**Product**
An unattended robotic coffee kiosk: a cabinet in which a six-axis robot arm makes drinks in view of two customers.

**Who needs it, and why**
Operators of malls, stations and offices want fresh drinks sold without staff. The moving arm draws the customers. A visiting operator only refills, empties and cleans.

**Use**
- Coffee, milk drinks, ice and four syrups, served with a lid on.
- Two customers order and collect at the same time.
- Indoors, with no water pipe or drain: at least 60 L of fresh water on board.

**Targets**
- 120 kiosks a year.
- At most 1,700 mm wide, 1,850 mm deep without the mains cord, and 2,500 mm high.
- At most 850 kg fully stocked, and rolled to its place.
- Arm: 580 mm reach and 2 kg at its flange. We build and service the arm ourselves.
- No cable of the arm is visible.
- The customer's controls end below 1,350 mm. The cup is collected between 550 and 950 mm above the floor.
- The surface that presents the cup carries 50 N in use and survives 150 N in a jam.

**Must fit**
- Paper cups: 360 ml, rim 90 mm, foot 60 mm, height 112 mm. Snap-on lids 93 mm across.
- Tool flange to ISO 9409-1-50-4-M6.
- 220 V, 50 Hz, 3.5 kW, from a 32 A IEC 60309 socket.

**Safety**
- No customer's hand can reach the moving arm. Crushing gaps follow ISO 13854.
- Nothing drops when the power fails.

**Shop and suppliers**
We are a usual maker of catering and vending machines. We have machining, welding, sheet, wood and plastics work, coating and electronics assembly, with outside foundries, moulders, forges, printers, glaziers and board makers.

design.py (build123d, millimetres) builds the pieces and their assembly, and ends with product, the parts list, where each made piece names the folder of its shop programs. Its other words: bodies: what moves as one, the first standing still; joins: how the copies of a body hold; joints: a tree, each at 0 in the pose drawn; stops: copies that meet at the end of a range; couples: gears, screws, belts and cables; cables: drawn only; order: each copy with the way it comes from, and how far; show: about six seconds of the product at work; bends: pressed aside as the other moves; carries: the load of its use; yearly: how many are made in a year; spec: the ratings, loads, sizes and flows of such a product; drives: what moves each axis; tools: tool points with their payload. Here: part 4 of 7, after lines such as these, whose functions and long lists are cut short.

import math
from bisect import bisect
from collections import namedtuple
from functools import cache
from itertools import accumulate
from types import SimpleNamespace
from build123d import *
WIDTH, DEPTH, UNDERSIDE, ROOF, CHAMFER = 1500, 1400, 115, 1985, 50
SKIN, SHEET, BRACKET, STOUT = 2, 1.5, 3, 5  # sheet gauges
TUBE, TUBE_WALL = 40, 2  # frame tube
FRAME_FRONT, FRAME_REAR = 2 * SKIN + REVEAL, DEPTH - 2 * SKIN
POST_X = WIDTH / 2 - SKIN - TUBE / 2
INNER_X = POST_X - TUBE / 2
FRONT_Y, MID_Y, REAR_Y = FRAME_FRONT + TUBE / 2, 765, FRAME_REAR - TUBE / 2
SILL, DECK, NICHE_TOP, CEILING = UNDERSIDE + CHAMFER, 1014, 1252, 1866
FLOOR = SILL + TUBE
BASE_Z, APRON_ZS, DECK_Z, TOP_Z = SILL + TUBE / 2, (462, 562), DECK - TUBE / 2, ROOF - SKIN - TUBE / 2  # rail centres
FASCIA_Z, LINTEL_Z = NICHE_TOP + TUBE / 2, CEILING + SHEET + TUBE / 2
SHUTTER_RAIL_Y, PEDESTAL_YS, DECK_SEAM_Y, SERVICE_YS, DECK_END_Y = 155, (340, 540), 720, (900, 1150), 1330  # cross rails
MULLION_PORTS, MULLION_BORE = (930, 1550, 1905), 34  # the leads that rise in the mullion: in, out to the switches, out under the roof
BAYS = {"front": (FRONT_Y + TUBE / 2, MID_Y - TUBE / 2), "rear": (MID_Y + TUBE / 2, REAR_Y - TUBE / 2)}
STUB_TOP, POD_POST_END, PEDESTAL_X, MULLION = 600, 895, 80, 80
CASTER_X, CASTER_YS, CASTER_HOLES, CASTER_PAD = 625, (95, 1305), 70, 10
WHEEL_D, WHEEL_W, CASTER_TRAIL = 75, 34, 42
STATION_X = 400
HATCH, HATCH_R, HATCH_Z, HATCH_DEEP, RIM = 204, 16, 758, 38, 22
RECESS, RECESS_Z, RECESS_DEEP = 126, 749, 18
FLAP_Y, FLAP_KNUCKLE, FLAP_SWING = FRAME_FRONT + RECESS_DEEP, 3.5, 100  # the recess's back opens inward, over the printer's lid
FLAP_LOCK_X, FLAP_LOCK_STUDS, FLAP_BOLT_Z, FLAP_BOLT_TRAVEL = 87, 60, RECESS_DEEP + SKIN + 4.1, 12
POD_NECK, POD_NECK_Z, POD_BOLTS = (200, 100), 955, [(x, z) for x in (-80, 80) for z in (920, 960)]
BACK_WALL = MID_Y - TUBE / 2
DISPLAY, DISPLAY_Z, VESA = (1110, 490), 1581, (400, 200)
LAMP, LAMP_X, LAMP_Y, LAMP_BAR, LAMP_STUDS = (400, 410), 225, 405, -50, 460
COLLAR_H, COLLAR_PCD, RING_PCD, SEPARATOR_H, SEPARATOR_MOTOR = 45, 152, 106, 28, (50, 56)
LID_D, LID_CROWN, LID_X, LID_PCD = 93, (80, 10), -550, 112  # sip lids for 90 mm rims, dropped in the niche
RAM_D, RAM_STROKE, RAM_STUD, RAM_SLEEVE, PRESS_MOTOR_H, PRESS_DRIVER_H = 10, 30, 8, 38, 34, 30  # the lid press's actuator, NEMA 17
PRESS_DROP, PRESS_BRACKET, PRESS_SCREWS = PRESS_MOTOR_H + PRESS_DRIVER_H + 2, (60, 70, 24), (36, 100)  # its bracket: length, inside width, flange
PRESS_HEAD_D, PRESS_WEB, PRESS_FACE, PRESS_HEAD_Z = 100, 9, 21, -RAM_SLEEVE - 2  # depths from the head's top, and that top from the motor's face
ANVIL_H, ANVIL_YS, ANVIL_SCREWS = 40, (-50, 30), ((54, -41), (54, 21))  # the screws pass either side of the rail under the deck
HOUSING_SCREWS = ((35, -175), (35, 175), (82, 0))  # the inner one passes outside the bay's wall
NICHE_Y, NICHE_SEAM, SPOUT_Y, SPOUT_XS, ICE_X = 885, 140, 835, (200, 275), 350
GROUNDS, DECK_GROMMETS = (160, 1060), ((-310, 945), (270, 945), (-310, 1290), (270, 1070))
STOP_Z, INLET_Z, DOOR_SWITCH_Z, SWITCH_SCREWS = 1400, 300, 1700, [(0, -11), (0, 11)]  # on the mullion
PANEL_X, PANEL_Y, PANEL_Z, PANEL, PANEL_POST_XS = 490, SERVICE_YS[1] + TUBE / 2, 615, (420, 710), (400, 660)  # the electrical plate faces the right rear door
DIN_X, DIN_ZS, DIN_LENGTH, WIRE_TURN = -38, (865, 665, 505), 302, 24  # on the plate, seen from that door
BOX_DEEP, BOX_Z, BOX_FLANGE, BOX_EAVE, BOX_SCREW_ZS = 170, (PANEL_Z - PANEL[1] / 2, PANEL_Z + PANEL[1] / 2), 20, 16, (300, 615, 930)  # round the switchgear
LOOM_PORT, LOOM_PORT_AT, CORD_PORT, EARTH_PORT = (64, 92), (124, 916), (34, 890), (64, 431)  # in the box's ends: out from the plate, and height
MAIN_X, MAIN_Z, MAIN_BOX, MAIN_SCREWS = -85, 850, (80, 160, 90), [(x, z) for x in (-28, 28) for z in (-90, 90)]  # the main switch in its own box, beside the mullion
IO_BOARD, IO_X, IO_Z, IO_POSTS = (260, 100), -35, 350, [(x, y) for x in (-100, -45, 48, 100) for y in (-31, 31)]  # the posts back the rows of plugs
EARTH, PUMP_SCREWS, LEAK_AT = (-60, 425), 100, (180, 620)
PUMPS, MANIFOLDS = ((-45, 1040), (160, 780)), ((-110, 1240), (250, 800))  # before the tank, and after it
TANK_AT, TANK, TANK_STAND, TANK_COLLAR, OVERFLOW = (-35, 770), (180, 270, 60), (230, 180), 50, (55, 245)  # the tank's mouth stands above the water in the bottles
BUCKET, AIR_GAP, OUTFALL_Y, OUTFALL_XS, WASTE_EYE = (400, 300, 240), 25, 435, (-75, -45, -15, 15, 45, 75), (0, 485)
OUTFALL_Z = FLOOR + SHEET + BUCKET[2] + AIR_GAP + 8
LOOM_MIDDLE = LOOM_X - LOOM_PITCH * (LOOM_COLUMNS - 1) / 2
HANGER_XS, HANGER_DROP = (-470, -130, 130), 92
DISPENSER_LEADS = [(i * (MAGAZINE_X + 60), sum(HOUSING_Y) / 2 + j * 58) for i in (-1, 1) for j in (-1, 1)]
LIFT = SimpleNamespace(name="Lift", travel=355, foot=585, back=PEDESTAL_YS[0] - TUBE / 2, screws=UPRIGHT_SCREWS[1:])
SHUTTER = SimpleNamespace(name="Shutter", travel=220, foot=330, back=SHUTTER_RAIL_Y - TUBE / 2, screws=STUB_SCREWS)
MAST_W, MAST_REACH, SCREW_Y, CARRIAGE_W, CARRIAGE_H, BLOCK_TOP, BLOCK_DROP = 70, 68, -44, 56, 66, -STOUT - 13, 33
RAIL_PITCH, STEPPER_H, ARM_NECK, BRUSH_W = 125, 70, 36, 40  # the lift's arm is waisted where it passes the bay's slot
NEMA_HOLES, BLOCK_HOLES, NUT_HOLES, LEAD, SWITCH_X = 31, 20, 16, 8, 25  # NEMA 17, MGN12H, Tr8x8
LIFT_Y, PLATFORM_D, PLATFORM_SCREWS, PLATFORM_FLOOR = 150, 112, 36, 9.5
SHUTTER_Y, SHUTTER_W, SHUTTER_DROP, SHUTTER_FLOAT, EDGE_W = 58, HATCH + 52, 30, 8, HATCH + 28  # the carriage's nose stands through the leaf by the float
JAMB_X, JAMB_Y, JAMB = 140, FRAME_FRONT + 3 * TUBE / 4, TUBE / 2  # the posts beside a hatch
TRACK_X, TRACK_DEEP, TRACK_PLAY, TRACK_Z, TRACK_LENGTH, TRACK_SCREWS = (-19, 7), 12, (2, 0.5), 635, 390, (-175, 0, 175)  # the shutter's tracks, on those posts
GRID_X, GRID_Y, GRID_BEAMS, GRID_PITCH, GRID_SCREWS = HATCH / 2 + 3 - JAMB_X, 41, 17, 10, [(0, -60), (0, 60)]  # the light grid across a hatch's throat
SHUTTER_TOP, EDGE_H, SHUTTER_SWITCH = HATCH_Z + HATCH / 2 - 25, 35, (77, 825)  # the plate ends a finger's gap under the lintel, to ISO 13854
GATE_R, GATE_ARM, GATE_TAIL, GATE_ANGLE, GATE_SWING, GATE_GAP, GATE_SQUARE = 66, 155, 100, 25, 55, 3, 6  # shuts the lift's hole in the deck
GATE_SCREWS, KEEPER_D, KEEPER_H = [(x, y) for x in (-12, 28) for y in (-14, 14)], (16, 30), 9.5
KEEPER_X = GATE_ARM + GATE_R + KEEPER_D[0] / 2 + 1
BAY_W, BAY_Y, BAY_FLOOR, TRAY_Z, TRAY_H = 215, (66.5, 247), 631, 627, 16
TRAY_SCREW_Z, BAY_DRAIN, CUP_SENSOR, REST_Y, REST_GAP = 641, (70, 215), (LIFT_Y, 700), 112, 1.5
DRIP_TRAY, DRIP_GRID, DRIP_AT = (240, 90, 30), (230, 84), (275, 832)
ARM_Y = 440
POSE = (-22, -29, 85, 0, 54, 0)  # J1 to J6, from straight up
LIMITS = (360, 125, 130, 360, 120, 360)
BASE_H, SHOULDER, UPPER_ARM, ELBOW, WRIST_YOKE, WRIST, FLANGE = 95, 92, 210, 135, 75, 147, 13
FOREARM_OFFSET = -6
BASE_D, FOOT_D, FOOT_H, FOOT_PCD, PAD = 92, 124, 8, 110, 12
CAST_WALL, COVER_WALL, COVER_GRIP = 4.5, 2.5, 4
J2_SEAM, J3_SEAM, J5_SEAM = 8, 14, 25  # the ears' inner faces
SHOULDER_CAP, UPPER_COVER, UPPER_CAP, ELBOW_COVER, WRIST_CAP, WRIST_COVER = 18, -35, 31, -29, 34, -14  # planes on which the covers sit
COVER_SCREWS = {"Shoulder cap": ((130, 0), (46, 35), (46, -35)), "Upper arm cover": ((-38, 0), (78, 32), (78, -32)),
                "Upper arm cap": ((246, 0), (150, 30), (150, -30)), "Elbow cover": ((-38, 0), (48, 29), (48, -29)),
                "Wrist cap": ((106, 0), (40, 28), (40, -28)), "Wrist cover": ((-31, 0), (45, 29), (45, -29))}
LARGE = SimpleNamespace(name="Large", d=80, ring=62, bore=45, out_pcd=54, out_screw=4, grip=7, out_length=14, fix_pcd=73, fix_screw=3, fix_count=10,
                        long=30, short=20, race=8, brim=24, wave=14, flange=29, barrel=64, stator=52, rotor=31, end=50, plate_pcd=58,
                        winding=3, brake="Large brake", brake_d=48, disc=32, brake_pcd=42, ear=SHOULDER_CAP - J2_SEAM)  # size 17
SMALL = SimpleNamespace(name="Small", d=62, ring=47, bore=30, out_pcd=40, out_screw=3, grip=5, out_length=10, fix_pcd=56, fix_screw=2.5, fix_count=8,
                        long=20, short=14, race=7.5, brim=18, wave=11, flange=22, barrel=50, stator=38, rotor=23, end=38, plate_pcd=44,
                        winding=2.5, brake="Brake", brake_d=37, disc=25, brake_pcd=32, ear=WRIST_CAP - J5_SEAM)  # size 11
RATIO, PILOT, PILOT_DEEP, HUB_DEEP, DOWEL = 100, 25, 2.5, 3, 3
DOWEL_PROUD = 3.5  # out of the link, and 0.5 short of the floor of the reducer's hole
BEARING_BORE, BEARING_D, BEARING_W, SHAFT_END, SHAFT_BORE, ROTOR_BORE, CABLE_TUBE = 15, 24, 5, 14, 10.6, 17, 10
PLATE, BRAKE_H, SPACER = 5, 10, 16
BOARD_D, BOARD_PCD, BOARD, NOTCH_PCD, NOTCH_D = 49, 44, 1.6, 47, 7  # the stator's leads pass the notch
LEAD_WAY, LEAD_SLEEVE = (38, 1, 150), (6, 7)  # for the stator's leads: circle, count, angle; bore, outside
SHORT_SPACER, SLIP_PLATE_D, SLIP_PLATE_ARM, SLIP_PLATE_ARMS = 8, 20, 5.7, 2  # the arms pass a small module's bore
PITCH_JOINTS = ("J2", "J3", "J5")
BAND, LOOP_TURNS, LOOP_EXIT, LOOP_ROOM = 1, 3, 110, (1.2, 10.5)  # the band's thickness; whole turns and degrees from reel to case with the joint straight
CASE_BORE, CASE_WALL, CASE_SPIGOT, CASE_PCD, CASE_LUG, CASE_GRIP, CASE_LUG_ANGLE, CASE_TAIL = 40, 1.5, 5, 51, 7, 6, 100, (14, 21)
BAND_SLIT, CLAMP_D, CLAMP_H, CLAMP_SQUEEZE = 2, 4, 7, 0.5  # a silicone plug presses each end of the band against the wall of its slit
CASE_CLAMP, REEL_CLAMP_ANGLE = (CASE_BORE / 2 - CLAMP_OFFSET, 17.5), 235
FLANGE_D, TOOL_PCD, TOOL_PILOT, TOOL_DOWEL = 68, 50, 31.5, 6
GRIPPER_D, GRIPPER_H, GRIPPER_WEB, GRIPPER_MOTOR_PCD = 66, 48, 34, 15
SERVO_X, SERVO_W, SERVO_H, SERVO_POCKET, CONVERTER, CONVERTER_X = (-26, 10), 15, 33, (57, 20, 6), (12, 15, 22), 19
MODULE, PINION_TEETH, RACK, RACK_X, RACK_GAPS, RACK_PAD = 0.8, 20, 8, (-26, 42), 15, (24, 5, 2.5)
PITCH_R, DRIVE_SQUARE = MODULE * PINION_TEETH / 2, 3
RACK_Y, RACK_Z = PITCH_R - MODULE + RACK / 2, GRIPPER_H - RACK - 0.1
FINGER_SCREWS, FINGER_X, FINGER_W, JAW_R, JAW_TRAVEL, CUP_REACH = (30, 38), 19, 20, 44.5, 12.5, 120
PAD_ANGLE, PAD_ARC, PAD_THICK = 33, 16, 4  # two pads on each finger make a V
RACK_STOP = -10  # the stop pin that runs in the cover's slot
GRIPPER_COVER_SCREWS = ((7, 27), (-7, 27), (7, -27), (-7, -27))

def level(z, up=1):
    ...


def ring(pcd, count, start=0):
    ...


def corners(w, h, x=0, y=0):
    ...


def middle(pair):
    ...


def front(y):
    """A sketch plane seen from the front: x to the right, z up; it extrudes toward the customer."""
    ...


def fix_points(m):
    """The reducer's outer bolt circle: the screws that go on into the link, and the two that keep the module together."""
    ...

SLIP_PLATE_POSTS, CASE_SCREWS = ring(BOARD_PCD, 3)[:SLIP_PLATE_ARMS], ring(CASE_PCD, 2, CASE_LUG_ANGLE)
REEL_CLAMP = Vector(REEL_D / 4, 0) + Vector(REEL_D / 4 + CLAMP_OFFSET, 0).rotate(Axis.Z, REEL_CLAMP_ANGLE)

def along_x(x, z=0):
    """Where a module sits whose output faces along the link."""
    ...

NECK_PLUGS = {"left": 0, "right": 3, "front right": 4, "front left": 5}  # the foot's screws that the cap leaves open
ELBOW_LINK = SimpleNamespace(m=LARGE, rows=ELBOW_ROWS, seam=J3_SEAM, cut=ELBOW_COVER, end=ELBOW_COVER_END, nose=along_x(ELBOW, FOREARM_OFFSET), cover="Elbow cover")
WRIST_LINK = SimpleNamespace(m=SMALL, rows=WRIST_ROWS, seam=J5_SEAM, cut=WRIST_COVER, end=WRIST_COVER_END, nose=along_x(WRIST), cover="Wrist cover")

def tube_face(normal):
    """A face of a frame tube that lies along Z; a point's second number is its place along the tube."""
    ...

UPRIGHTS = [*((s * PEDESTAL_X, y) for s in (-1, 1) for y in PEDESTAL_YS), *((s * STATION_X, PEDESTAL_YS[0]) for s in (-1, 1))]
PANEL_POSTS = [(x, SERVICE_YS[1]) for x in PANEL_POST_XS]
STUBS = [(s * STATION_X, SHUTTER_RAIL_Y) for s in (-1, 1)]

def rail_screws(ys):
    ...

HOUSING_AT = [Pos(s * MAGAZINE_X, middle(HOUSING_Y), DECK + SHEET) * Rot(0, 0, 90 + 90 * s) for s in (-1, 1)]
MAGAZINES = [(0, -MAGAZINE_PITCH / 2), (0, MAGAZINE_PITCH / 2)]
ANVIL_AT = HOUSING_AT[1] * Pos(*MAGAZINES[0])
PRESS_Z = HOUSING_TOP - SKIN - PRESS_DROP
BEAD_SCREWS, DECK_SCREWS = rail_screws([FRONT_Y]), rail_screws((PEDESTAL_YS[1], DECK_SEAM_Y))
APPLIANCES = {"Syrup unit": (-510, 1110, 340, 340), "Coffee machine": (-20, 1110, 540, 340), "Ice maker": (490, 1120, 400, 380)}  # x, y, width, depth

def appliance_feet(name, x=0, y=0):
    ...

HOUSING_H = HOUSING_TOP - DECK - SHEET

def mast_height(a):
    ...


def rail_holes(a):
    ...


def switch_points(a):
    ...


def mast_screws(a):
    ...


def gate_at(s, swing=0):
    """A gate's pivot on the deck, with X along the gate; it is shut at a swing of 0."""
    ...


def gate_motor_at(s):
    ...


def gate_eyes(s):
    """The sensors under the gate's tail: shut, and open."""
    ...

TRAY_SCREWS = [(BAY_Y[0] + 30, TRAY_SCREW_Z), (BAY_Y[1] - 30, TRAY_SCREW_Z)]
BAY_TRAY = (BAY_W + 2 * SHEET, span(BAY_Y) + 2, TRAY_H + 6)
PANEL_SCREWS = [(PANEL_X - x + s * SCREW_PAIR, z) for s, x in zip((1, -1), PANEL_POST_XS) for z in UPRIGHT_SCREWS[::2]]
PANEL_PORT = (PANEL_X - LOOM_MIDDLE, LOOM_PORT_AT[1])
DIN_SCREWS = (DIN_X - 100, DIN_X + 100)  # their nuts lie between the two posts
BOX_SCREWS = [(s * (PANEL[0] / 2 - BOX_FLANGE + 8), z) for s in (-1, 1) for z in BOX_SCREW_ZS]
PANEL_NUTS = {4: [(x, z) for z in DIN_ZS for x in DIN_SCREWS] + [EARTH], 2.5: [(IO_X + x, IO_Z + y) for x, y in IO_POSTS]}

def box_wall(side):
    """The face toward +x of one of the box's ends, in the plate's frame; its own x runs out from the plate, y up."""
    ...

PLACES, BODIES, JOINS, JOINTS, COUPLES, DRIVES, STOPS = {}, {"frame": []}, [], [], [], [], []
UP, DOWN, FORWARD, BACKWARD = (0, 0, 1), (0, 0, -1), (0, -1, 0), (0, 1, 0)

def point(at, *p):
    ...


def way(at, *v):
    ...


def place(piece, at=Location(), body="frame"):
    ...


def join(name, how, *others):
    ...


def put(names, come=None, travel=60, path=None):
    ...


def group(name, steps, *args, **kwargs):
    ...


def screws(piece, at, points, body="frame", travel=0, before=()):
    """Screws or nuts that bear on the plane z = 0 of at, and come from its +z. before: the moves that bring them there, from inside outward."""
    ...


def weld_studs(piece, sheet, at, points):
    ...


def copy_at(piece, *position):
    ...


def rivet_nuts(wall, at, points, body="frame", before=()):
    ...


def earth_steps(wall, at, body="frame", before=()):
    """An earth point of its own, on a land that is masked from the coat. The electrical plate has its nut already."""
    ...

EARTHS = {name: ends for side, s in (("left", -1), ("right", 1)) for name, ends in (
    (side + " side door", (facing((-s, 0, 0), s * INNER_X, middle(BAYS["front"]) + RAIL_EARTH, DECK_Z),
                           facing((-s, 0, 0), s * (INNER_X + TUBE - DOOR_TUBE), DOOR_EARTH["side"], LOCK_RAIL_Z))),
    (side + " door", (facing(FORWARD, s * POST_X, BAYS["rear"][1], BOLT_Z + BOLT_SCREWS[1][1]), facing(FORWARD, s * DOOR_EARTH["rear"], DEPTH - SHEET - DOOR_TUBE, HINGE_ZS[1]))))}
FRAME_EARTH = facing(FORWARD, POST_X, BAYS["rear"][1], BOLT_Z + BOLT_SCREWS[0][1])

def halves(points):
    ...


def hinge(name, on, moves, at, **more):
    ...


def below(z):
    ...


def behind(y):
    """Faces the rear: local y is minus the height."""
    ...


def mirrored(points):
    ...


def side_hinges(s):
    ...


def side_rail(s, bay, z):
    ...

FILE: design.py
def frame_steps():
    """MIG fillet welds on the tubes, stitch welds on the sheets; the whole is powder coated afterwards."""
    posts = {(s, y): place("Front post" if y == FRONT_Y else "Post", Pos(s * POST_X, y)) for s in (-1, 1) for y in (FRONT_Y, MID_Y, REAR_Y)}
    sides, walls = {}, {}
    for s in (-1, 1):
        rails = {bay: [join(side_rail(s, bay, z), "weld", posts[s, MID_Y], posts[s, end]) for z in (BASE_Z, DECK_Z, TOP_Z)] for bay, end in zip(BAYS, (FRONT_Y, REAR_Y))}
        sides |= {(s, bay, z): rail for bay in BAYS for z, rail in zip((BASE_Z, DECK_Z, TOP_Z), rails[bay])}
        walls[s] = [put(posts[s, MID_Y]), put(rails["front"], FORWARD), put(posts[s, FRONT_Y], FORWARD), put(rails["rear"], BACKWARD), put(posts[s, REAR_Y], BACKWARD)]
    spots = [*((y, BASE_Z) for y in (FRONT_Y, SHUTTER_RAIL_Y, *PEDESTAL_YS, *SERVICE_YS, REAR_Y)), *((y, DECK_Z) for y in (FRONT_Y, *PEDESTAL_YS, DECK_SEAM_Y, *SERVICE_YS, DECK_END_Y)),
             (MID_Y, FASCIA_Z), (FRONT_Y, LINTEL_Z), (MID_Y, LINTEL_Z), *((y, TOP_Z) for y in (FRONT_Y, MID_Y, REAR_Y))]
    cross = {(y, z): join(place("Header rail" if (y, z) == (FRONT_Y, TOP_Z) else "Cross rail", Pos(0, y, z) * Rot(90 if z == FASCIA_Z or (y, z) == (FRONT_Y, LINTEL_Z) else -90, 0, 0) * Rot(0, 90, 0)), "weld",
                          *(posts.get((s, y)) or sides[s, "front" if y < MID_Y else "rear", z] for s in (-1, 1))) for y, z in spots}
    aprons = [join(place("Apron rail", Pos(0, FRAME_FRONT + TUBE / 4, z) * Rot(90, 0, 0) * Rot(0, 90, 0)), "weld", posts[-1, FRONT_Y], posts[1, FRONT_Y]) for z in APRON_ZS]
    pod_posts = [join(place("Pod post", Pos(s * STATION_X + x, FRONT_Y)), "weld", cross[FRONT_Y, DECK_Z]) for s in (-1, 1) for x, _ in POD_BOLTS[::2]]
    hung = [*(join(place("Loom hanger", Pos(x, ARM_Y, DECK - TUBE) * Rot(0, 0, 90)), "weld", *(cross[y, DECK_Z] for y in PEDESTAL_YS)) for x in HANGER_XS),
            *(join(place("Loom hanger", Pos(LOOM_MIDDLE + 60, y, DECK - TUBE)), "weld", cross[y, DECK_Z]) for y in (PEDESTAL_YS[1], DECK_SEAM_Y, SERVICE_YS[0])),
            join(place("Loom hanger", Pos(MULLION + 30, middle((SERVICE_YS[1], DECK_END_Y)), DECK - TUBE) * Rot(0, 0, 90)), "weld", *(cross[y, DECK_Z] for y in (SERVICE_YS[1], DECK_END_Y)))]
    jambs = [join(place("Shutter post", Pos(s * STATION_X + w * JAMB_X, JAMB_Y)), "weld", cross[FRONT_Y, DECK_Z], *aprons) for s in (-1, 1) for w in (-1, 1)]
    uprights = [join(place("Upright", Pos(x, y) * Rot(0, 0, 180 * ((x, y) in PANEL_POSTS))), "weld", cross[y, BASE_Z], cross[y, DECK_Z]) for x, y in UPRIGHTS + PANEL_POSTS]
    skids = {s: join(place("Skid", Pos(s * CASTER_X, 0, SILL - TUBE / 2) * Rot(-90, 0, 0)), "weld", *(r for (y, z), r in cross.items() if z == BASE_Z)) for s in (-1, 1)}
    ceiling = join(place("Ceiling", Pos(0, 0, CEILING)), "weld", cross[FRONT_Y, LINTEL_Z], "Back wall-1")
    switch_plate = join(place("Switch plate", Pos(MAIN_X, PANEL_Y, MAIN_Z)), "weld", cross[SERVICE_YS[1], DECK_Z])
    quarter = (FRAME_REAR - FRAME_FRONT) / 4
    return [
        *walls[-1], put([r for (y, z), r in cross.items() if z != DECK_Z] + aprons, (1, 0, 0)), *group("right side", walls[1], (1, 0, 0)),
        put(join(place("Floor", Pos(0, 0, FLOOR)), "weld", *(r for (y, z), r in cross.items() if z == BASE_Z)), path=[[0, 0, 20], [0, 1500, 0]]),
        put([join(place("Stub post", Pos(*p)), "weld", cross[SHUTTER_RAIL_Y, BASE_Z]) for p in STUBS], UP),
        put(uprights, UP), put([r for (y, z), r in cross.items() if z == DECK_Z], UP), put(pod_posts, FORWARD, 100),
        *(put(hanger, DOWN) for hanger in hung), put(jambs, BACKWARD),
        *group("switch plate", [put(switch_plate), put([join(place("Clinch nut M4", AT_MAIN * Pos(*p) * below(-BRACKET)), "press", switch_plate) for p in MAIN_SCREWS], FORWARD)], BACKWARD),
        put(join(place("Tank stand", Pos(*TANK_AT, FLOOR + SHEET)), "weld", "Floor-1"), UP),
        put(join(place("Tank collar", Pos(*TANK_AT, FLOOR + SHEET + TANK_STAND[1]) * Rot(90, 0, 0)), "weld", "Tank stand-1"), UP),
        put(join(place("Drain bracket", Pos(STATION_X, 0, OUTFALL_Z)), "weld", copy_at("Upright", STATION_X, PEDESTAL_YS[0])), BACKWARD),
        put(join(place("Mullion", Pos(0, REAR_Y)), "weld", cross[REAR_Y, BASE_Z], cross[REAR_Y, TOP_Z]), BACKWARD),
        put(join(place("Arm pad", Pos(0, ARM_Y, DECK)), "weld", *(cross[y, DECK_Z] for y in PEDESTAL_YS)), UP),
        put(skids.values(), DOWN), put([join(place("Caster pad", Pos(s * CASTER_X, y, UNDERSIDE)), "weld", skids[s]) for s in (-1, 1) for y in CASTER_YS], DOWN),
        put([join(place("Skirt", Pos(0, FRAME_FRONT + k * quarter) * Rot(0, 0, 90 - 90 * s)), "weld", sides[s, bay, BASE_Z]) for s in (-1, 1) for k, bay in ((1, "front"), (3, "rear"))], DOWN),
        *(put(join(place("Side liner", Pos(s * (INNER_X + 4), 0)), "weld", posts[s, FRONT_Y], posts[s, MID_Y], sides[s, "front", DECK_Z], sides[s, "front", TOP_Z]), (s, 0, 0)) for s in (-1, 1)),
        *(put([join(place("Side hinge post leaf", at), "weld", posts[s, FRONT_Y]) for at in side_hinges(s)], (s, 0, 0)) for s in (-1, 1)),
        put(join(place("Back wall", Pos(0, BACK_WALL)), "weld", cross[MID_Y, FASCIA_Z], cross[MID_Y, LINTEL_Z]), FORWARD),
        put([join(place("Display strap", Pos(s * VESA[0] / 2, BACK_WALL + TUBE)), "weld", cross[MID_Y, FASCIA_Z], cross[MID_Y, LINTEL_Z]) for s in (-1, 1)], BACKWARD),
        *group("ceiling", [put(ceiling), weld_studs("Weld stud M4x10", ceiling, Pos(0, LAMP_Y, CEILING + SHEET), corners(2 * LAMP_X, LAMP_STUDS))], DOWN),
    ]


def caster_steps():
    steps = []
    for k, at in enumerate((Pos(s * CASTER_X, y) for s in (-1, 1) for y in CASTER_YS), 1):
        axle = at * Pos(0, -CASTER_TRAIL, WHEEL_D / 2) * Rot(0, 90, 0)
        hinge(f"caster {k}", "frame", f"fork {k}", at * Pos(0, 0, 83))
        hinge(f"wheel {k}", f"fork {k}", f"wheel {k}", axle)
        steps += [put([place("Caster plate", at), place("Caster fork", at, f"fork {k}"), place("Caster wheel", axle, f"wheel {k}")], DOWN),
                  *(screws("Screw M8x16", at * below(UNDERSIDE - 5), pair, before=[[pair[0][0], 0, 0]]) for pair in halves(corners(CASTER_HOLES, CASTER_HOLES)))]
    return steps


def actuator_steps(a, side, x):
    """A stepper turns its lead screw; the nut carries a carriage up and down a ball guide."""
    name, at = f"{side} {a.name.lower()}", Pos(x, a.back, a.foot)
    top, motor = at * Pos(0, 0, mast_height(a)), at * Pos(0, SCREW_Y, -STOUT)
    mast, carriage = place(f"{a.name} mast", at), place(f"{a.name} carriage", top, name)
    stepper, screw = place(f"{a.name} stepper", motor), place(f"{a.name} lead screw", motor, name + " screw")
    nut = place(f"{a.name} lead nut", top * Pos(0, SCREW_Y, -STOUT), name)
    JOINTS.append({"name": name, "type": "slide", "on": "frame", "moves": name, "at": point(top, 0, -8, -BLOCK_DROP), "axis": DOWN, "range": [0, a.travel]})
    hinge(name + " screw", "frame", name + " screw", motor)
    COUPLES.append({"follows": name + " screw", "drive": name, "ratio": 360 / LEAD, "between": [screw, nut], "unit": True})
    STOPS.extend({"joint": name, "at": end, "between": [carriage, mast]} for end in (0, a.travel))
    DRIVES.append({"joint": name, "by": [stepper, screw], "rated": 50 if a is LIFT else 45, "peak": 150 if a is LIFT else 65, "speed": 100, "brake": True})
    runner = place(f"{a.name} guide block", top * Pos(0, 0, -BLOCK_DROP), name)
    steps = [
        put(mast), put([place(f"{a.name} guide rail", at), runner], FORWARD, 80),
        screws("Screw M3x8", at * front(-STOUT - 3.5).location, rail_holes(a)) | {"aside": {runner: [0, 0, -RAIL_PITCH / 2]}},
        put([place("Limit switch", at * front(-STOUT).location * Pos(*p)) for p in switch_points(a)], FORWARD, 80),
        screws("Screw M3x8", at * front(-STOUT - 3.5).location, switch_points(a)),
        *group(name + " carriage", [put(carriage), put(nut, DOWN), screws("Screw M3x8", top * Pos(0, SCREW_Y) * below(-STOUT - 3.5), ring(NUT_HOLES, 2), name)], (1, 0, 0), 80),
        screws("Screw M3x8", top * front(BLOCK_TOP - STOUT).location, corners(BLOCK_HOLES, BLOCK_HOLES, 0, -BLOCK_DROP), name),
        put(join(place("Lead screw bush", top * Pos(0, SCREW_Y, STOUT)), "press", mast), UP, 10),
        put([stepper, screw], DOWN, mast_height(a) + 10), screws("Screw M3x8", at * Pos(0, SCREW_Y), corners(NEMA_HOLES, NEMA_HOLES)),
    ]
    path = [[0, -10, 0], [0, 0, 520], [0, -400, 0]] if a is LIFT else [[0, -5, 0], [-x / 5, 0, 0], [0, 20, 0], [-0.3 * x, 0, 0], [0, 0, 338], [0, -300, 0]]
    return [rivet_nuts(copy_at("Upright" if a is LIFT else "Stub post", x, a.back + TUBE / 2), at * front(0).location, mast_screws(a)),
            *group(name, steps, path=path), screws("Button screw M4x12", at * front(-STOUT).location, mast_screws(a), travel=25, before=[[-x / 2, 0, 0]])]


def drain_steps(at):
    return [put(place("Drain", at * Pos(0, 0, SHEET)), UP, 60), screws("Thin nut M12", at * below(0), [(0, 0)])]


def tray_steps(piece, at, deep, fore="end"):
    tray = place(piece, at)
    return [put(tray), *(put(join(place(f"{piece} {end}", at * Pos(0, s * (deep + SHEET) / 2)), "weld", tray), (0, s, 0)) for s, end in ((-1, fore), (1, "end")))]


def gate_steps(side, s, deck):
    """A worm drive under the deck swings the gate over the lift's hole, and holds it there without power."""
    name, motor, keeper = side + " gate", gate_motor_at(s), gate_at(s) * Pos(KEEPER_X, 0)
    leaf = gate_at(s, GATE_SWING) * Pos(0, 0, GATE_GAP)
    drive = [place("Gate motor", motor), place("Gate shaft", gate_at(s, GATE_SWING) * Pos(0, 0, -SHEET), name)]
    hinge(name, "frame", name, motor * Pos(0, 0, -18) * Rot(90 - 90 * s, 0, 0), range=[0, GATE_SWING], after={side + " lift": LIFT.travel})
    DRIVES.append({"joint": name, "by": drive, "rated": 2, "peak": 3, "speed": 70, "brake": False})
    steps = [rivet_nuts(deck, keeper, [(0, 0)]), put(place("Gate keeper", keeper), UP), screws("Button screw M4x20", keeper * Pos(0, 0, KEEPER_H), [(0, 0)]),
             put(drive, DOWN), screws("Button screw M4x8", motor * Pos(0, 0, SHEET), GATE_SCREWS)]
    for sensor, eye in zip(("Gate switch", "Gate sensor"), gate_eyes(s)):
        steps += sensor_steps(sensor, eye)
    return [*steps, put(place("Gate", leaf, name), UP), screws("Button screw M4x10", leaf * Pos(0, 0, BRACKET), [(0, 0)], name)]


def sensor_steps(piece, eye, wall=SHEET):
    return [put(place(piece, eye), way(eye, *UP), 35), screws("Thin nut M12", eye * below(-wall), [(0, 0)], travel=40)]


def jamb_steps(x, w, sensor):
    """A post beside a hatch carries one of the shutter's tracks behind, and one bar of the light grid in front."""
    at, turn = Pos(x + w * JAMB_X, JAMB_Y), Rot(0, 90 - 90 * w, 0)
    post, points = copy_at("Shutter post", *at.position), [(0, z) for z in TRACK_SCREWS]
    back, face = at * Pos(0, JAMB / 2, TRACK_Z), at * Pos(0, -JAMB / 2, HATCH_Z)
    return [rivet_nuts(post, back * behind(0), points), put(place("Shutter track", back * turn), (w, 0, 0), 40), screws("Button screw M4x20", back * behind(TRACK_DEEP), points[::2]),
            screws("Button screw M4x20", back * behind(TRACK_DEEP + SHEET), points[1:2]), rivet_nuts(post, face * front(0).location, GRID_SCREWS),
            put(place(sensor, face * turn), FORWARD), screws("Button screw M4x10", face * front(-3).location, GRID_SCREWS)]


def deck_steps():
    """The bay walls are TIG welded under the deck, and the drip tray under the shelf."""
    top, tray_y = DECK + SHEET, middle(BAY_Y)
    deck, shelf, drip = place("Deck", Pos(0, 0, DECK)), join(place("Shelf", Pos(0, 0, DECK)), "weld", "Drip tray-1"), Pos(*DRIP_AT, DECK - DRIP_TRAY[2])
    walls = {(s, w): join(place(wall, Pos(s * STATION_X, 0)), "weld", deck) for w, wall in ((-1, "Left bay wall"), (1, "Right bay wall")) for s in (-1, 1)}
    steps = [*group("deck", [put(deck), put(walls.values(), DOWN), put([place("Small grommet", Pos(*p, DECK)) for p in DISPENSER_LEADS], UP, 10),
                             *gate_steps("left", -1, deck), *gate_steps("right", 1, deck)], path=[[0, 0, 400], [0, -800, 0]]),
             *group("shelf", [put(shelf), *group("drip tray", tray_steps("Drip tray", drip, DRIP_TRAY[1]), DOWN), *drain_steps(drip),
                              put([place("Grommet", Pos(*p, DECK)) for p in DECK_GROMMETS], UP, 10)], path=[[0, 0, 80], [0, -1400, 0]]),
             screws("Tapping screw 4.2x9.5", Pos(0, 0, top), DECK_SCREWS + rail_screws([DECK_END_Y])),
             *(put(join(place("Slot brush", Pos(s * STATION_X + w * (BRUSH_W / 2 + 0.2), BAY_Y[1])), "glue", wall), path=[[0, 1, 0], [140 * w, 0, 0], [0, 0, -45], [0, -300, 0]])
               for (s, w), wall in walls.items()),
             put(join(place("Drip grid", drip * Pos(0, 0, SHEET)), "rests", "Drip tray-1"), UP)]
    for side, s in (("left", -1), ("right", 1)):
        tray, dish = Pos(s * STATION_X, tray_y, TRAY_Z), Pos(s * STATION_X, LIFT_Y, LIFT.foot + mast_height(LIFT))
        shutter = Pos(s * STATION_X, SHUTTER_Y, SHUTTER.foot + mast_height(SHUTTER))
        fixings = {w: (Pos(s * STATION_X + w * BAY_W / 2, 0) * Rot(0, 90 * w, 0), [(-w * z, y) for y, z in TRAY_SCREWS]) for w in (-1, 1)}
        jambs = [jamb_steps(s * STATION_X, w, sensor) for w, sensor in ((-1, "Hand sensor emitter"), (1, "Hand sensor"))]
        steps += [*(rivet_nuts(walls[s, w], *fixings[w]) for w in (-1, 1)), *(nuts for nuts, *_ in jambs),
                  *group(side + " tray", [*tray_steps("Bay tray", tray, BAY_TRAY[1], "front"),
                                          put(join(place("Platform rest", tray * Pos(0, REST_Y - tray_y, SHEET)), "weld", copy_at("Bay tray", *tray.position)), UP),
                                          *drain_steps(tray * Pos(BAY_DRAIN[0], BAY_DRAIN[1] - tray_y))], path=[[0, 0, -20], [500 * s, 0, 0]]),
                  *(screws("Button screw M4x10", at * Pos(0, 0, SHEET), points, travel=60, before=[[0, -300, 0]]) for at, points in fixings.values()),
                  *sensor_steps("Cup sensor", Pos(s * STATION_X - BAY_W / 2 + SHEET, *CUP_SENSOR) * Rot(0, 90, 0))]
        switch = Plane((s * STATION_X - BAY_W / 2, *SHUTTER_SWITCH), FORWARD, (-1, 0, 0)).location
        steps += [rivet_nuts(walls[s, -1], switch, SWITCH_SCREWS), put(place("Shutter switch", switch), (-1, 0, 0)),
                  screws("Button screw M4x12", switch * Pos(0, 0, 4), SWITCH_SCREWS, travel=30)]
        drive = actuator_steps(SHUTTER, side, s * STATION_X)
        leaf = join(place("Shutter", shutter, side + " shutter"), "rests", BODIES[side + " shutter"][0])
        edge = join(place("Safety edge", Pos(s * STATION_X, SHUTTER_Y - BRACKET / 2, SHUTTER_TOP), side + " shutter"), "glue", leaf)
        steps += [put(place("Platform", dish, side + " lift"), UP), screws("Button screw M4x10", dish * Pos(0, 0, STOUT), ring(PLATFORM_SCREWS, 2), side + " lift", 30),
                  *drive, *group(side + " shutter leaf", [put(leaf), put(edge, UP)], FORWARD), *(step for _, *later in jambs for step in later)]
    return steps


def press_steps():
    """The ram brings the head down on the lid of the cup that stands on the anvil. It homes on its own upper stop, and its screw holds it there without power."""
    name, at = "lid press", ANVIL_AT * Pos(0, 0, PRESS_Z - DECK - SHEET)
    drive = [place("Press actuator", at), place("Press ram", at, name)]
    JOINTS.append({"name": name, "type": "slide", "on": "frame", "moves": name, "at": point(at, 0, 0, 0), "axis": DOWN, "range": [0, RAM_STROKE]})
    STOPS.extend({"joint": name, "at": end, "between": drive} for end in (0, RAM_STROKE))
    DRIVES.append({"joint": name, "by": drive, "rated": 100, "peak": 150, "speed": 20, "brake": False})
    steps = [put(place("Press bracket", at)), put(drive, UP), screws("Screw M3x6", at * below(-SKIN), corners(NEMA_HOLES, NEMA_HOLES)),
             put(place("Press head", at * Pos(0, 0, PRESS_HEAD_Z), name), DOWN, RAM_STUD + 1)]
    return [*group(name, steps, DOWN, HOUSING_H), screws("Tapping screw 4.2x9.5", at * Pos(0, 0, PRESS_DROP + SKIN), corners(*PRESS_SCREWS))]


def chamber_steps():
    top, roof = DECK + SHEET, Pos(0, SPOUT_Y, NICHE_TOP - SHEET)
    spouts, lids, panel = [(x, 0) for x in SPOUT_XS], roof * Pos(LID_X, 0), place("Long niche panel")
    steps = [
        *group("lid feed", [put(panel), put(join(place("Lid chute", lids * Pos(0, 0, SHEET)), "weld", panel), UP), put(place("Lid dispenser", lids * Rot(0, 0, -90)), FORWARD),
                            screws("Tapping screw 4.2x9.5", lids * below(-3.5), ring(LID_PCD, 4, 45), travel=40)], BACKWARD, 200),
        *group("niche", [put(place("Short niche panel")), put([place(piece, roof * Pos(*p)) for piece, p in zip(("Spout", "Syrup spout"), spouts)], DOWN),
                         screws("Thin nut M16", roof * Pos(0, 0, SHEET), spouts)], BACKWARD, 200),
        screws("Tapping screw 4.2x9.5", Pos(0, 0, top + SHEET), rail_screws(SERVICE_YS[:1])), screws("Tapping screw 4.2x9.5", below(NICHE_TOP - SHEET), mirrored(rail_screws([MID_Y]))),
        put(place("Display", Pos(0, 0, DISPLAY_Z) * behind(BACK_WALL + TUBE)), FORWARD), screws("Screw M6x12", Pos(0, 0, DISPLAY_Z) * behind(BACK_WALL + TUBE + BRACKET), corners(*VESA)),
        put([place("Ceiling light", Pos(s * LAMP_X, LAMP_Y, CEILING + SHEET)) for s in (-1, 1)], UP, 150),
        screws("Flange nut M4", Pos(0, LAMP_Y, CEILING + SHEET + 3), corners(2 * LAMP_X, LAMP_STUDS)),
    ]
    for side, at in zip(("left", "right"), HOUSING_AT):
        cheeks, lid = [place("Left housing cheek", at), place("Right housing cheek", at)], at * Pos(0, 0, HOUSING_H)
        inner = [put(join(place("Housing foot", at), "weld", *cheeks)), put(cheeks[0], UP), put(join(cheeks[1], "weld", cheeks[0]), way(at, 0, 1, 0)),
                 put(join(place("Housing top" if side == "left" else "Press housing top", lid), "weld", *cheeks), UP)]
        tubes = []
        if side == "left":
            for k, p in enumerate(MAGAZINES):
                under = lid * Pos(*p, -SKIN)
                mouth = under * Pos(0, 0, -COLLAR_H)
                collar = place("Dropper collar", under)
                inner += [*group(f"dropper {k + 1}", [put(collar), put(place("Cup separator", mouth), DOWN),
                                                     screws("Tapping screw 4.2x13", mouth * below(-3.5), ring(RING_PCD, 4, 45), travel=40)], DOWN),
                          screws("Tapping screw 4.2x13", lid * Pos(*p), ring(COLLAR_PCD, 4, 45))]
                tubes.append(join(place("Cup tube", under), "rests", collar))
        else:
            inner += press_steps()
            steps += [put(place("Lid anvil", ANVIL_AT), UP), screws("Tapping screw 4.2x9.5", ANVIL_AT * Pos(0, 0, BRACKET), ANVIL_SCREWS)]
        steps += [*group(side + " housing", inner, UP, 100),
                  *(screws("Tapping screw 4.2x9.5", at * Pos(0, 0, SKIN), [p], travel=100, before=[way(at, 250, 0, 0)]) for p in HOUSING_SCREWS)] + [put(tubes, UP, 40)] * bool(tubes)
    return steps


def board_steps(rear, body, points):
    return [put(place("Servo board", rear * Pos(0, 0, SPACER), body), way(rear, *UP)), screws("Button screw M2.5x6", rear * Pos(0, 0, SPACER + BOARD), points, body)]


def slip_ring_steps(joint, rear, tube, fixed, output):
    """A roll joint's board, and the slip ring over it. Its shaft centres it in the coupling before the plate's screws are tightened."""
    top, aft = rear * Pos(0, 0, SPACER + BOARD), way(rear, *UP)
    coupling, plate = join(place("Slip ring coupling", rear, output), "glue", tube), place("Slip ring plate", top * Pos(0, 0, SHORT_SPACER), fixed)
    unit = [join(place("Slip ring body", top, fixed), "glue", plate), join(place("Slip ring shaft", top, output), "press", coupling)]
    return [put(coupling, aft), *board_steps(rear, fixed, ring(BOARD_PCD, 3)[SLIP_PLATE_ARMS:]), screws("Short spacer", top, SLIP_PLATE_POSTS, fixed),
            *group(joint + " slip ring", [put(plate), put(unit, aft)], aft), screws("Button screw M2.5x6", top * Pos(0, 0, SHORT_SPACER + SHEET), SLIP_PLATE_POSTS, fixed)]


def module_steps(m, joint, link, at, out, fixed, output):
    """Builds one joint module aside, and screws it into its link. at: the module's place; out: the same, turned with its output."""
    rotor, fore, aft = joint + " rotor", way(at, *UP), way(at, *DOWN)
    rear = at * below(-m.end - PLATE)
    housing, shaft, plate = place(f"{m.name} motor housing", at, fixed), place(f"{m.name} motor shaft", at, rotor), place(f"{m.name} end plate", at, fixed)
    bearings = [[place("Bearing outer ring", at * Pos(0, 0, z), fixed), join(place("Bearing inner ring", at * Pos(0, 0, z), rotor), "press", shaft)]
                for z in (-m.brim - 1, 1.5 - m.end - BEARING_W)]
    join(bearings[0][0], "glue", housing)  # the front bearing locates the shaft; the rear one floats on a wave washer
    stator, magnets = join(place(f"{m.name} stator", at, fixed), "glue", housing), join(place(f"{m.name} rotor", at, rotor), "glue", shaft)
    spline, flex = place(f"{m.name} circular spline", out, output), place(f"{m.name} flexspline", at, fixed)
    wave = join(place(f"{m.name} wave generator", at, rotor), "press", shaft)
    hub = join(place(f"{m.name} output hub", out, output), "glue", spline)
    tube = join(place(f"{m.name} cable tube", out, output), "glue", hub)
    bush = join(place("Tube bush", at * Pos(0, 0, -m.end - 17), rotor), "press", shaft)  # carries the tube's far end
    hinge(rotor, fixed, rotor, at * Pos(0, 0, -m.brim))
    rides = joint in PITCH_JOINTS  # a pitch joint's module sits in the link that moves
    COUPLES.append({"follows": rotor, "drive": joint, "ratio": (RATIO + 1) * (-1 if rides else 1), "between": [wave, flex if rides else spline], "unit": True})
    DRIVES.append({"joint": joint, "by": [stator, magnets], "rated": 31 if m is LARGE else 7, "peak": 70 if m is LARGE else 11, "speed": 180, "brake": True})
    through, kept = fix_points(m)
    steps = [
        put(housing), put(bearings[0], aft), put(stator, aft), *group(rotor, [put(shaft), put(bush, aft), put(magnets, aft)], aft), put(bearings[1], aft),
        put(place("Wave washer", at * Pos(0, 0, 1.5 - m.end - BEARING_W), fixed), aft), put(plate, aft),
        put(join(place("Lead sleeve", rear * Pos(*ring(*LEAD_WAY)[0]), fixed), "glue", plate), aft),
        screws("Screw M2.5x10", rear, ring(m.plate_pcd, 3, 60), fixed),
        put([flex, place(f"{m.name} roller race", at, fixed), spline, wave], fore), screws(f"Screw M{m.fix_screw}x{m.short}", at * Pos(0, 0, -m.race), kept, fixed),
        put([place(f"{m.brake} coil", rear, fixed), join(place(f"{m.brake} disc", rear, rotor), "press", shaft)], aft),
        screws("Screw M2x12", rear * Pos(0, 0, BRAKE_H - 2), ring(m.brake_pcd, 2, 90), fixed),
        put(join(place("Motor encoder ring", rear, rotor), "glue", shaft), aft), *group(joint + " hub", [put(hub), put(tube, aft)], fore, 80),
        put(join(place("Joint encoder ring", rear, output), "glue", tube), aft), screws("Spacer", rear, ring(BOARD_PCD, 3), fixed),
        *(board_steps(rear, fixed, ring(BOARD_PCD, 3)) if rides else slip_ring_steps(joint, rear, tube, fixed, output)),
    ]
    return [*group(joint + " module", steps, fore, 110), screws(f"Screw M{m.fix_screw}x{m.long}", at * Pos(0, 0, -m.race), through, fixed),
            put(join(place(f"{m.name} lip seal", at, fixed), "press", link), fore, 15)]


def output_screws(m, out, body):
    return screws(f"Screw M{m.out_screw}x{m.out_length}", out * Pos(0, 0, m.grip), ring(m.out_pcd, 6), body)


def cover_steps(name, at, z, side, body):
    return [put(place(name, at, body), way(at, 0, 0, side)), screws("Screw M2.5x8", at * level(z + side * COVER_GRIP, side).location, COVER_SCREWS[name], body)]


AT_BASE = Pos(0, ARM_Y, DECK)
AT_SHOULDER = AT_BASE * Pos(0, 0, BASE_H) * Rot(0, 0, POSE[0]) * Plane(origin=(0, 0, 0), x_dir=(0, 0, 1), z_dir=(0, 1, 0)).location
AT_UPPER_ARM = AT_SHOULDER * Pos(SHOULDER, 0) * Rot(0, 0, POSE[1])
AT_ELBOW = AT_UPPER_ARM * Pos(UPPER_ARM, 0) * Rot(0, 0, POSE[2])
AT_YOKE = AT_ELBOW * Pos(ELBOW, 0, FOREARM_OFFSET) * Rot(POSE[3], 0, 0)
AT_WRIST = AT_YOKE * Pos(WRIST_YOKE, 0) * Rot(0, 0, POSE[4])
AT_FLANGE = AT_WRIST * along_x(WRIST).location * Rot(0, 0, POSE[5] + 90)
AT_TOOL = AT_FLANGE * Pos(0, 0, FLANGE)

# Each joint: module, its place, its output's place, the body that holds the module, the body on its output
AXES = {
    "J1": (LARGE, AT_BASE * Pos(0, 0, BASE_H), AT_SHOULDER * along_x(0).location, "frame", "shoulder"),
    "J2": (LARGE, AT_UPPER_ARM * Pos(0, 0, J2_SEAM), AT_SHOULDER * Pos(SHOULDER, 0, J2_SEAM), "upper arm", "shoulder"),
    "J3": (LARGE, AT_ELBOW * Pos(0, 0, J3_SEAM), AT_UPPER_ARM * Pos(UPPER_ARM, 0, J3_SEAM), "elbow", "upper arm"),
    "J4": (SMALL, AT_ELBOW * ELBOW_LINK.nose.location, AT_YOKE * along_x(0).location, "elbow", "forearm"),
    "J5": (SMALL, AT_WRIST * Pos(0, 0, J5_SEAM), AT_YOKE * Pos(WRIST_YOKE, 0, J5_SEAM), "wrist", "forearm"),
    "J6": (SMALL, AT_WRIST * WRIST_LINK.nose.location, AT_FLANGE, "wrist", "hand"),
}


def rear_of(joint):
    m, at, *_ = AXES[joint]
    return at * below(-m.end - PLATE)


def loop_places(joint):
    """Where a pitch joint's reel and its case sit."""
    m, at, out, *_ = AXES[joint]
    return at * Pos(0, 0, m.ear), out * Pos(0, 0, m.ear) * Rot(0, 0, LOOP_EXIT)


def loop_steps(joint):
    """The band is clamped in reel and case on the bench. Turning the reel winds it in; with the joint straight, the reel then snaps into the board."""
    (reel_at, case_at), (*_, fixed, output), z = loop_places(joint), AXES[joint], LOOP_ROOM[1] - CLAMP_H
    case, fore = place("Service loop case", case_at, output), way(case_at, *UP)
    reel = join(place(f"{AXES[joint][0].name} service loop reel", reel_at, fixed), "snap", copy_at("Servo board", *point(rear_of(joint), 0, 0, SPACER)))
    return [*group(joint + " loop case", [put(case), put(join(place("Lead clamp", case_at * Pos(*CASE_CLAMP, z), output), "press", case), fore, 15)], fore, 20),
            screws("Screw M2.5x10", case_at * Pos(0, 0, CASE_GRIP), CASE_SCREWS, output),
            *group(joint + " loop reel", [put(reel), put(join(place("Lead clamp", reel_at * Pos(REEL_CLAMP + (0, 0, z)), fixed), "press", reel), fore, 15)], fore, 110)]


def gripper_steps():
    at, fore, aft = AT_TOOL, way(AT_TOOL, *UP), way(AT_TOOL, *DOWN)
    motor = [place("Gripper motor", at * Pos(0, 0, GRIPPER_WEB), "hand"), place("Gripper motor shaft", at * Pos(0, 0, GRIPPER_WEB), "pinion")]
    pinion, lid = join(place("Pinion", at * Pos(0, 0, RACK_Z + 0.5), "pinion"), "glue", motor[1]), place("Gripper cover", at * Pos(0, 0, GRIPPER_H), "hand")
    swing = math.degrees(JAW_TRAVEL / PITCH_R)
    hinge("grip", "hand", "pinion", at * Pos(0, 0, GRIPPER_WEB), range=[-round(swing, 1), round(swing, 1)])
    DRIVES.append({"joint": "grip", "by": motor, "rated": 0.45, "peak": 0.6, "speed": 180, "brake": False})
    steps = [*group("gripper", [put(place("Gripper body", at, "hand")), put(motor, aft), screws("Screw M2.5x8", at * Pos(0, 0, GRIPPER_WEB + 3), ring(GRIPPER_MOTOR_PCD, 2), "hand"),
                                put(join(place("Gripper converter", at * Pos(CONVERTER_X, 0) * below(GRIPPER_WEB), "hand"), "glue", "Gripper body-1"), aft),
                                put(pinion, fore, 20)], fore, 30), screws("Screw M6x30", at * Pos(0, 0, 20), ring(TOOL_PCD, 4, 45), "hand", 70)]
    fingers = []
    for jaw, turn in (("left jaw", at), ("right jaw", at * Rot(0, 0, 180))):
        rack, finger = place("Rack", turn * Pos(0, 0, RACK_Z + 0.04), jaw), place("Finger", turn * Pos(0, 0, 0.04), jaw)
        pin = join(place("Dowel 3x8", turn * Pos(RACK_STOP, RACK_Y + 1, RACK_Z + 1.6), jaw), "press", rack)
        JOINTS.append({"name": jaw, "type": "slide", "on": "hand", "moves": jaw, "at": point(turn, 0, RACK_Y, RACK_Z + RACK / 2), "axis": way(turn, 1, 0, 0), "range": [-JAW_TRAVEL, JAW_TRAVEL]})
        COUPLES.append({"follows": jaw, "drive": "grip", "ratio": -math.radians(PITCH_R), "between": [rack, pinion]})
        STOPS.extend({"joint": jaw, "at": end, "between": [pin, lid]} for end in (-JAW_TRAVEL, JAW_TRAVEL))
        steps += group(jaw + " rack", [put(rack), put(pin, fore, 12)], fore, 20)
        arc = Plane(point(turn, 0, 0, CUP_REACH + 0.04), way(turn, 1, 0, 0), way(at, 0, 1, 0)).location
        pads = [join(place("Finger pad", arc * Rot(0, 0, side * PAD_ANGLE), jaw), "glue", finger) for side in (-1, 1)]
        fingers += [*group(jaw, [put(finger), put(pads, way(turn, -1, 0, 0), 15)], fore, 30),
                    screws("Screw M2.5x8", turn * Pos(0, 0, RACK_Z + 0.04 + RACK + RACK_PAD[2] + BRACKET), [(x, RACK_Y) for x in FINGER_SCREWS], jaw)]
    return [*steps, put(lid, fore, 20), screws("Screw M3x6", at * Pos(0, 0, GRIPPER_H + SHEET), GRIPPER_COVER_SCREWS, "hand"), *fingers]


def arm_steps():
    chain = ("frame", "shoulder", "upper arm", "elbow", "forearm", "wrist", "hand")
    for (joint, (m, at, *_)), on, moves, angle, limit in zip(AXES.items(), chain, chain[1:], POSE, LIMITS):
        hinge(joint, on, moves, at * Pos(0, 0, -12), range=[-limit - angle, limit - angle])

    def fitted(piece, at, body, *joints):
        """A link with its dowels and modules. The dowels are pressed into the bare link and slide into the reducers, so that no bearing takes the press's force."""
        link = place(piece, at, body)
        pins = [put(join(place("Dowel 3x8", out * Pos(0, m.out_pcd / 2, -DOWEL_PROUD), body), "press", link), way(out, *DOWN), 10)
                for m, _, out, _, output in AXES.values() if output == body]
        return [put(link), *pins, *(step for j in joints for step in module_steps(AXES[j][0], j, link, *AXES[j][1:]))]

    def bolted(joint):
        m, _, out, _, body = AXES[joint]
        return output_screws(m, out, body)

    def plugged(name, at, body):
        return put([join(place(f"{name} plug {which}", at, body), "glue", f"{name} yoke-1") for which in NECK_PLUGS], way(at, 1, 0, 0), 40)

    dowels = [join(place("Dowel 6x14", AT_BASE * Pos(*p, -8)), "press", "Arm pad-1") for p in ring(FOOT_PCD, 2)]
    tool_dowel = join(place("Dowel 6x14", AT_TOOL * Pos(0, -TOOL_PCD / 2, -7), "hand"), "press", "Tool flange-1")
    steps = [
        *fitted("Arm base", AT_BASE, "frame", "J1"),
        *group("shoulder yoke", fitted("Shoulder yoke", AT_SHOULDER, "shoulder"), UP, 20), bolted("J1"), plugged("Shoulder", AT_SHOULDER, "shoulder"),
        *group("upper arm", fitted("Upper arm", AT_UPPER_ARM, "upper arm", "J2"), way(AT_UPPER_ARM, *DOWN), 60), bolted("J2"), *loop_steps("J2"),
        *group("elbow", fitted("Elbow", AT_ELBOW, "elbow", "J3", "J4"), way(AT_ELBOW, *DOWN), 60), bolted("J3"), *loop_steps("J3"),
        *group("wrist yoke", fitted("Wrist yoke", AT_YOKE, "forearm"), way(AT_YOKE, 1, 0, 0), 20), bolted("J4"), plugged("Wrist", AT_YOKE, "forearm"),
        *group("wrist", fitted("Wrist", AT_WRIST, "wrist", "J5", "J6"), way(AT_WRIST, *DOWN), 60), bolted("J5"), *loop_steps("J5"),
        *group("tool flange", [*fitted("Tool flange", AT_FLANGE, "hand"), put(tool_dowel, way(AT_TOOL, *UP), 15)], way(AT_FLANGE, *UP), 20), bolted("J6"),
        *cover_steps("Shoulder cap", AT_SHOULDER, SHOULDER_CAP, 1, "shoulder"), *cover_steps("Upper arm cover", AT_UPPER_ARM, UPPER_COVER, -1, "upper arm"),
        *cover_steps("Upper arm cap", AT_UPPER_ARM, UPPER_CAP, 1, "upper arm"), *cover_steps("Elbow cover", AT_ELBOW, ELBOW_COVER, -1, "elbow"),
        *cover_steps("Wrist cap", AT_YOKE, WRIST_CAP, 1, "forearm"), *cover_steps("Wrist cover", AT_WRIST, WRIST_COVER, -1, "wrist"),
    ]
    return [put(dowels, UP, 15), *group("arm", steps, path=[[0, 0, 30], [0, -600, 0]]),
            *(screws("Screw M6x20", AT_BASE * Pos(0, 0, FOOT_H), pair, before=[[2 * round(pair[0][0]), 0, 0]]) for pair in halves(ring(FOOT_PCD, 4, 45))), *gripper_steps()]


AT_PANEL = Plane(origin=(PANEL_X, PANEL_Y, 0), x_dir=(-1, 0, 0), z_dir=BACKWARD).location
AT_MAIN = AT_PANEL * Pos(PANEL_X - MAIN_X, MAIN_Z, BRACKET)
# Units on the three rails: rail, places along it, then width, height and depth
DEVICES = {
    "Supply 12 V": (0, [-157], 40, 125, 113), "Router": (0, [-120], 30, 100, 90), "Industrial PC": (0, [-68], 70, 150, 130), "Arm controller": (0, [32], 128, 180, 55),
    "Contactor": (1, [-165, -114], 45, 80, 90), "Supply 48 V": (1, [-41], 86, 125, 129), "Supply 24 V": (1, [55], 86, 125, 129),
    "Mains terminals": (2, [-132], 110, 60, 50), "Safety relay": (2, [-52], 45, 100, 115), "DC terminals": (2, [42], 140, 60, 50),
}
# What stands on the floor. The bottles and the grounds bin pull straight out of the rear doors, the waste bucket out of the right side door; the fridge faces the left one
SUPPLIES = [("Waste bucket", (490, 550)), ("Grounds bin", GROUNDS), ("Milk fridge", (-440, 600)),
            *(("Water bottle", p) for p in corners(280, 280, -420, 1070))]


def box_steps():
    """The ends and lids are seam welded, so that the switchgear is shut off from hands, splashes and whatever drips from the shelf."""
    ends = {side: place(piece, AT_PANEL) for side, piece in ((1, "Left box end"), (-1, "Right box end"))}
    floor, roof = (join(place("Box lid", AT_PANEL * Pos(0, z) * Rot(0, 0, turn)), "weld", *ends.values()) for z, turn in zip(BOX_Z, (180, 0)))
    walls = {side: AT_PANEL * box_wall(side).location for side in ends}
    gland = walls[1] * Pos(*CORD_PORT)
    return [put(floor), put(ends.values(), UP), put(roof, UP),
            put([place("Loom entry", walls[1] * Pos(*LOOM_PORT_AT)), place("Small grommet", walls[-1] * Pos(*EARTH_PORT))], (1, 0, 0), 10),
            put(place("Inlet gland", gland * below(0)), (-1, 0, 0)), screws("Ring nut M22", gland * Pos(0, 0, SHEET), [(0, 0)], travel=60, before=[[0, 300, 0]]),
            *(rivet_nuts(ends[side], AT_PANEL * Pos(0, 0, BOX_DEEP), points) for side, points in zip((-1, 1), halves(BOX_SCREWS)))]


def service_steps():
    face, lid, top = AT_PANEL * Pos(0, 0, SKIN), AT_PANEL * Pos(0, 0, BOX_DEEP), DECK + SHEET
    plate, board = place("Electrical plate", AT_PANEL), face * Pos(IO_X, IO_Z, SPACER)
    steps = []
    for name, (x, y, *_) in APPLIANCES.items():
        steps += [put(place(name, Pos(x, y, top)), path=[[0, 0, 200], [-x / 50, 0, 0], [0, 0, 800]]), screws("Screw M6x12", Pos(x, y) * below(DECK), appliance_feet(name), travel=60)]
    steps += [
        *(rivet_nuts(copy_at("Upright", *post), AT_PANEL, points) for post, points in zip(PANEL_POSTS[::-1], halves(PANEL_SCREWS))),
        *(step for s, at in ((1, FRAME_EARTH), (-1, EARTHS["left door"][0]), (1, EARTHS["right door"][0]))
          for step in earth_steps(copy_at("Post", s * POST_X, REAR_Y), at, before=[[-100 * s, 0, 0], [0, 200, 0]])),
        *group("electrics", [
            put(plate), put([join(place(f"Clinch nut M{d}", AT_PANEL * Pos(*p) * below(0)), "press", plate) for d, points in PANEL_NUTS.items() for p in points], FORWARD),
            put(place("Plate entry", AT_PANEL * Pos(*PANEL_PORT)), BACKWARD, 10), put([place("DIN rail", face * Pos(DIN_X, z)) for z in DIN_ZS], BACKWARD),
            screws("Button screw M4x6", face * Pos(0, 0, 1), [(x, z) for z in DIN_ZS for x in DIN_SCREWS]),
            *(put(join(place(name, face * Pos(x, DIN_ZS[rail])), "clamp", f"DIN rail-{rail + 1}"), (-1, 0, 0), DIN_LENGTH) for name, (rail, xs, *_) in DEVICES.items() for x in xs),
            *earth_steps(None, face * Pos(*EARTH)),
            screws("Spacer", face, PANEL_NUTS[2.5]), put(place("IO board", board), BACKWARD), screws("Button screw M2.5x6", board * Pos(0, 0, BOARD), IO_POSTS),
            *group("electrical box", box_steps(), BACKWARD, 150), screws("Tapping screw 4.2x9.5", AT_PANEL * below(0), mirrored(BOX_SCREWS)),
        ], BACKWARD, 300), screws("Button screw M4x10", face, PANEL_SCREWS, travel=300),
        put(place("Box cover", lid), BACKWARD, 100), screws("Button screw M4x10", lid * Pos(0, 0, SHEET), BOX_SCREWS, travel=100),
        put(place("Leakage breaker", AT_MAIN), path=[[0, 10, 0], [-30, 0, 0], [0, 300, 0]]), screws("Button screw M4x10", AT_MAIN * Pos(0, 0, 3), MAIN_SCREWS, travel=300),
    ]
    for piece, z in (("Stop button", STOP_Z), ("Inlet gland", INLET_Z)):
        steps += [put(place(piece, Pos(0, 0, z) * behind(FRAME_REAR)), BACKWARD, 80), screws("Ring nut M22", front(FRAME_REAR - TUBE_WALL).location, [(0, z)], travel=70, before=[[200, 0, 0], [0, 300, 0]])]
    for piece, z in (("Cord grommet", INLET_Z), *(("Mullion grommet", z) for z in MULLION_PORTS)):
        steps.append(put(place(piece, Pos(0, 0, z) * front(FRAME_REAR - TUBE + TUBE_WALL).location), path=[[0, -20, 0], [-200, 0, 0], [0, 300, 0]]))
    for s in (-1, 1):
        at = Pos(0, REAR_Y, DOOR_SWITCH_Z) * tube_face((s, 0, 0)).offset((MULLION - TUBE) / 2).location
        steps += [rivet_nuts("Mullion-1", at, SWITCH_SCREWS), put(place("Door switch", at), (s, 0, 0)), screws("Button screw M4x12", at * Pos(0, 0, 4), SWITCH_SCREWS, travel=40)]
    return [*steps, put([join(place("Syrup bottle", Pos(*p, top + 160)), "rests", "Syrup unit-1") for p in corners(150, 150, *APPLIANCES["Syrup unit"][:2])], UP, 80)]


def floor_steps():
    floor, steps = FLOOR + SHEET, sensor_steps("Waste sensor", Pos(STATION_X, WASTE_EYE[1]) * below(OUTFALL_Z), SKIN)
    for piece, spots, turn in (("Water pump", PUMPS, 0), ("Manifold", MANIFOLDS, 90)):
        for x, y in spots:
            out = [[(-300 if x < 0 else 150) - x, 0, 0], [0, 900, 0]]
            steps += [put(place(piece, Pos(x, y, floor)), path=[[0, 0, 160], *out]),
                      screws("Tapping screw 4.2x9.5", Pos(x, y, floor + 3), ring(PUMP_SCREWS, 2, turn), travel=160, before=out)]
    ways = {"Waste bucket": [[600, 0, 0]], "Milk fridge": [[-600, 0, 0]]}
    return [*steps, put(join(place("Leak sensor", Pos(*LEAK_AT, floor)), "glue", "Floor-1"), path=[[0, 0, 160], [0, 900, 0]]),
            put(join(place("Transfer tank", Pos(*TANK_AT, floor + TANK_STAND[1])), "rests", "Tank stand-1"), path=[[0, 0, TANK_COLLAR + 10], [200, 0, 0], [0, 900, 0]]),
            *(put(join(place(piece, Pos(x, y, floor) * Rot(0, 0, 90 * (piece == "Milk fridge"))), "rests", "Floor-1"), path=[[0, 0, 5], *ways.get(piece, [[0, 900, 0]])])
              for piece, (x, y) in SUPPLIES)]


def flap_steps(console, wall):
    """The hinge's spring shuts the paper flap against the recess's wall, and the bolt then closes behind it."""
    pin, at = Pos(-RECESS / 2 - SHEET - FLAP_KNUCKLE, FLAP_Y + SKIN + FLAP_KNUCKLE, RECESS_Z), Pos(FLAP_LOCK_X, 0, RECESS_Z) * behind(FRAME_FRONT)
    flap, studs = place("Recess back", Pos(0, FLAP_Y, RECESS_Z), "paper flap"), ring(FLAP_LOCK_STUDS, 2, 90)
    leaves = [join(place("Flap hinge flap leaf", pin, "paper flap"), "weld", flap), join(place("Flap hinge wall leaf", pin), "weld", wall)]
    lock = [place("Flap lock", at), place("Flap lock bolt", at * along_x(0, FLAP_BOLT_Z).location, "flap bolt")]
    JOINTS.append({"name": "flap bolt", "type": "slide", "on": "frame", "moves": "flap bolt", "at": point(at, -12, 0, FLAP_BOLT_Z), "axis": (1, 0, 0), "range": [0, FLAP_BOLT_TRAVEL], "holds_by": lock})
    STOPS.extend({"joint": "flap bolt", "at": end, "between": lock} for end in (0, FLAP_BOLT_TRAVEL))
    hinge("paper flap", "frame", "paper flap", pin, range=[0, FLAP_SWING], after={"flap bolt": FLAP_BOLT_TRAVEL}, holds_by="hand")
    return [*group("paper flap", [put(flap), put(leaves, BACKWARD)], BACKWARD), weld_studs("Weld stud M4x10", console, at, studs),
            put(lock, BACKWARD), screws("Flange nut M4", at * Pos(0, 0, 3), studs)]
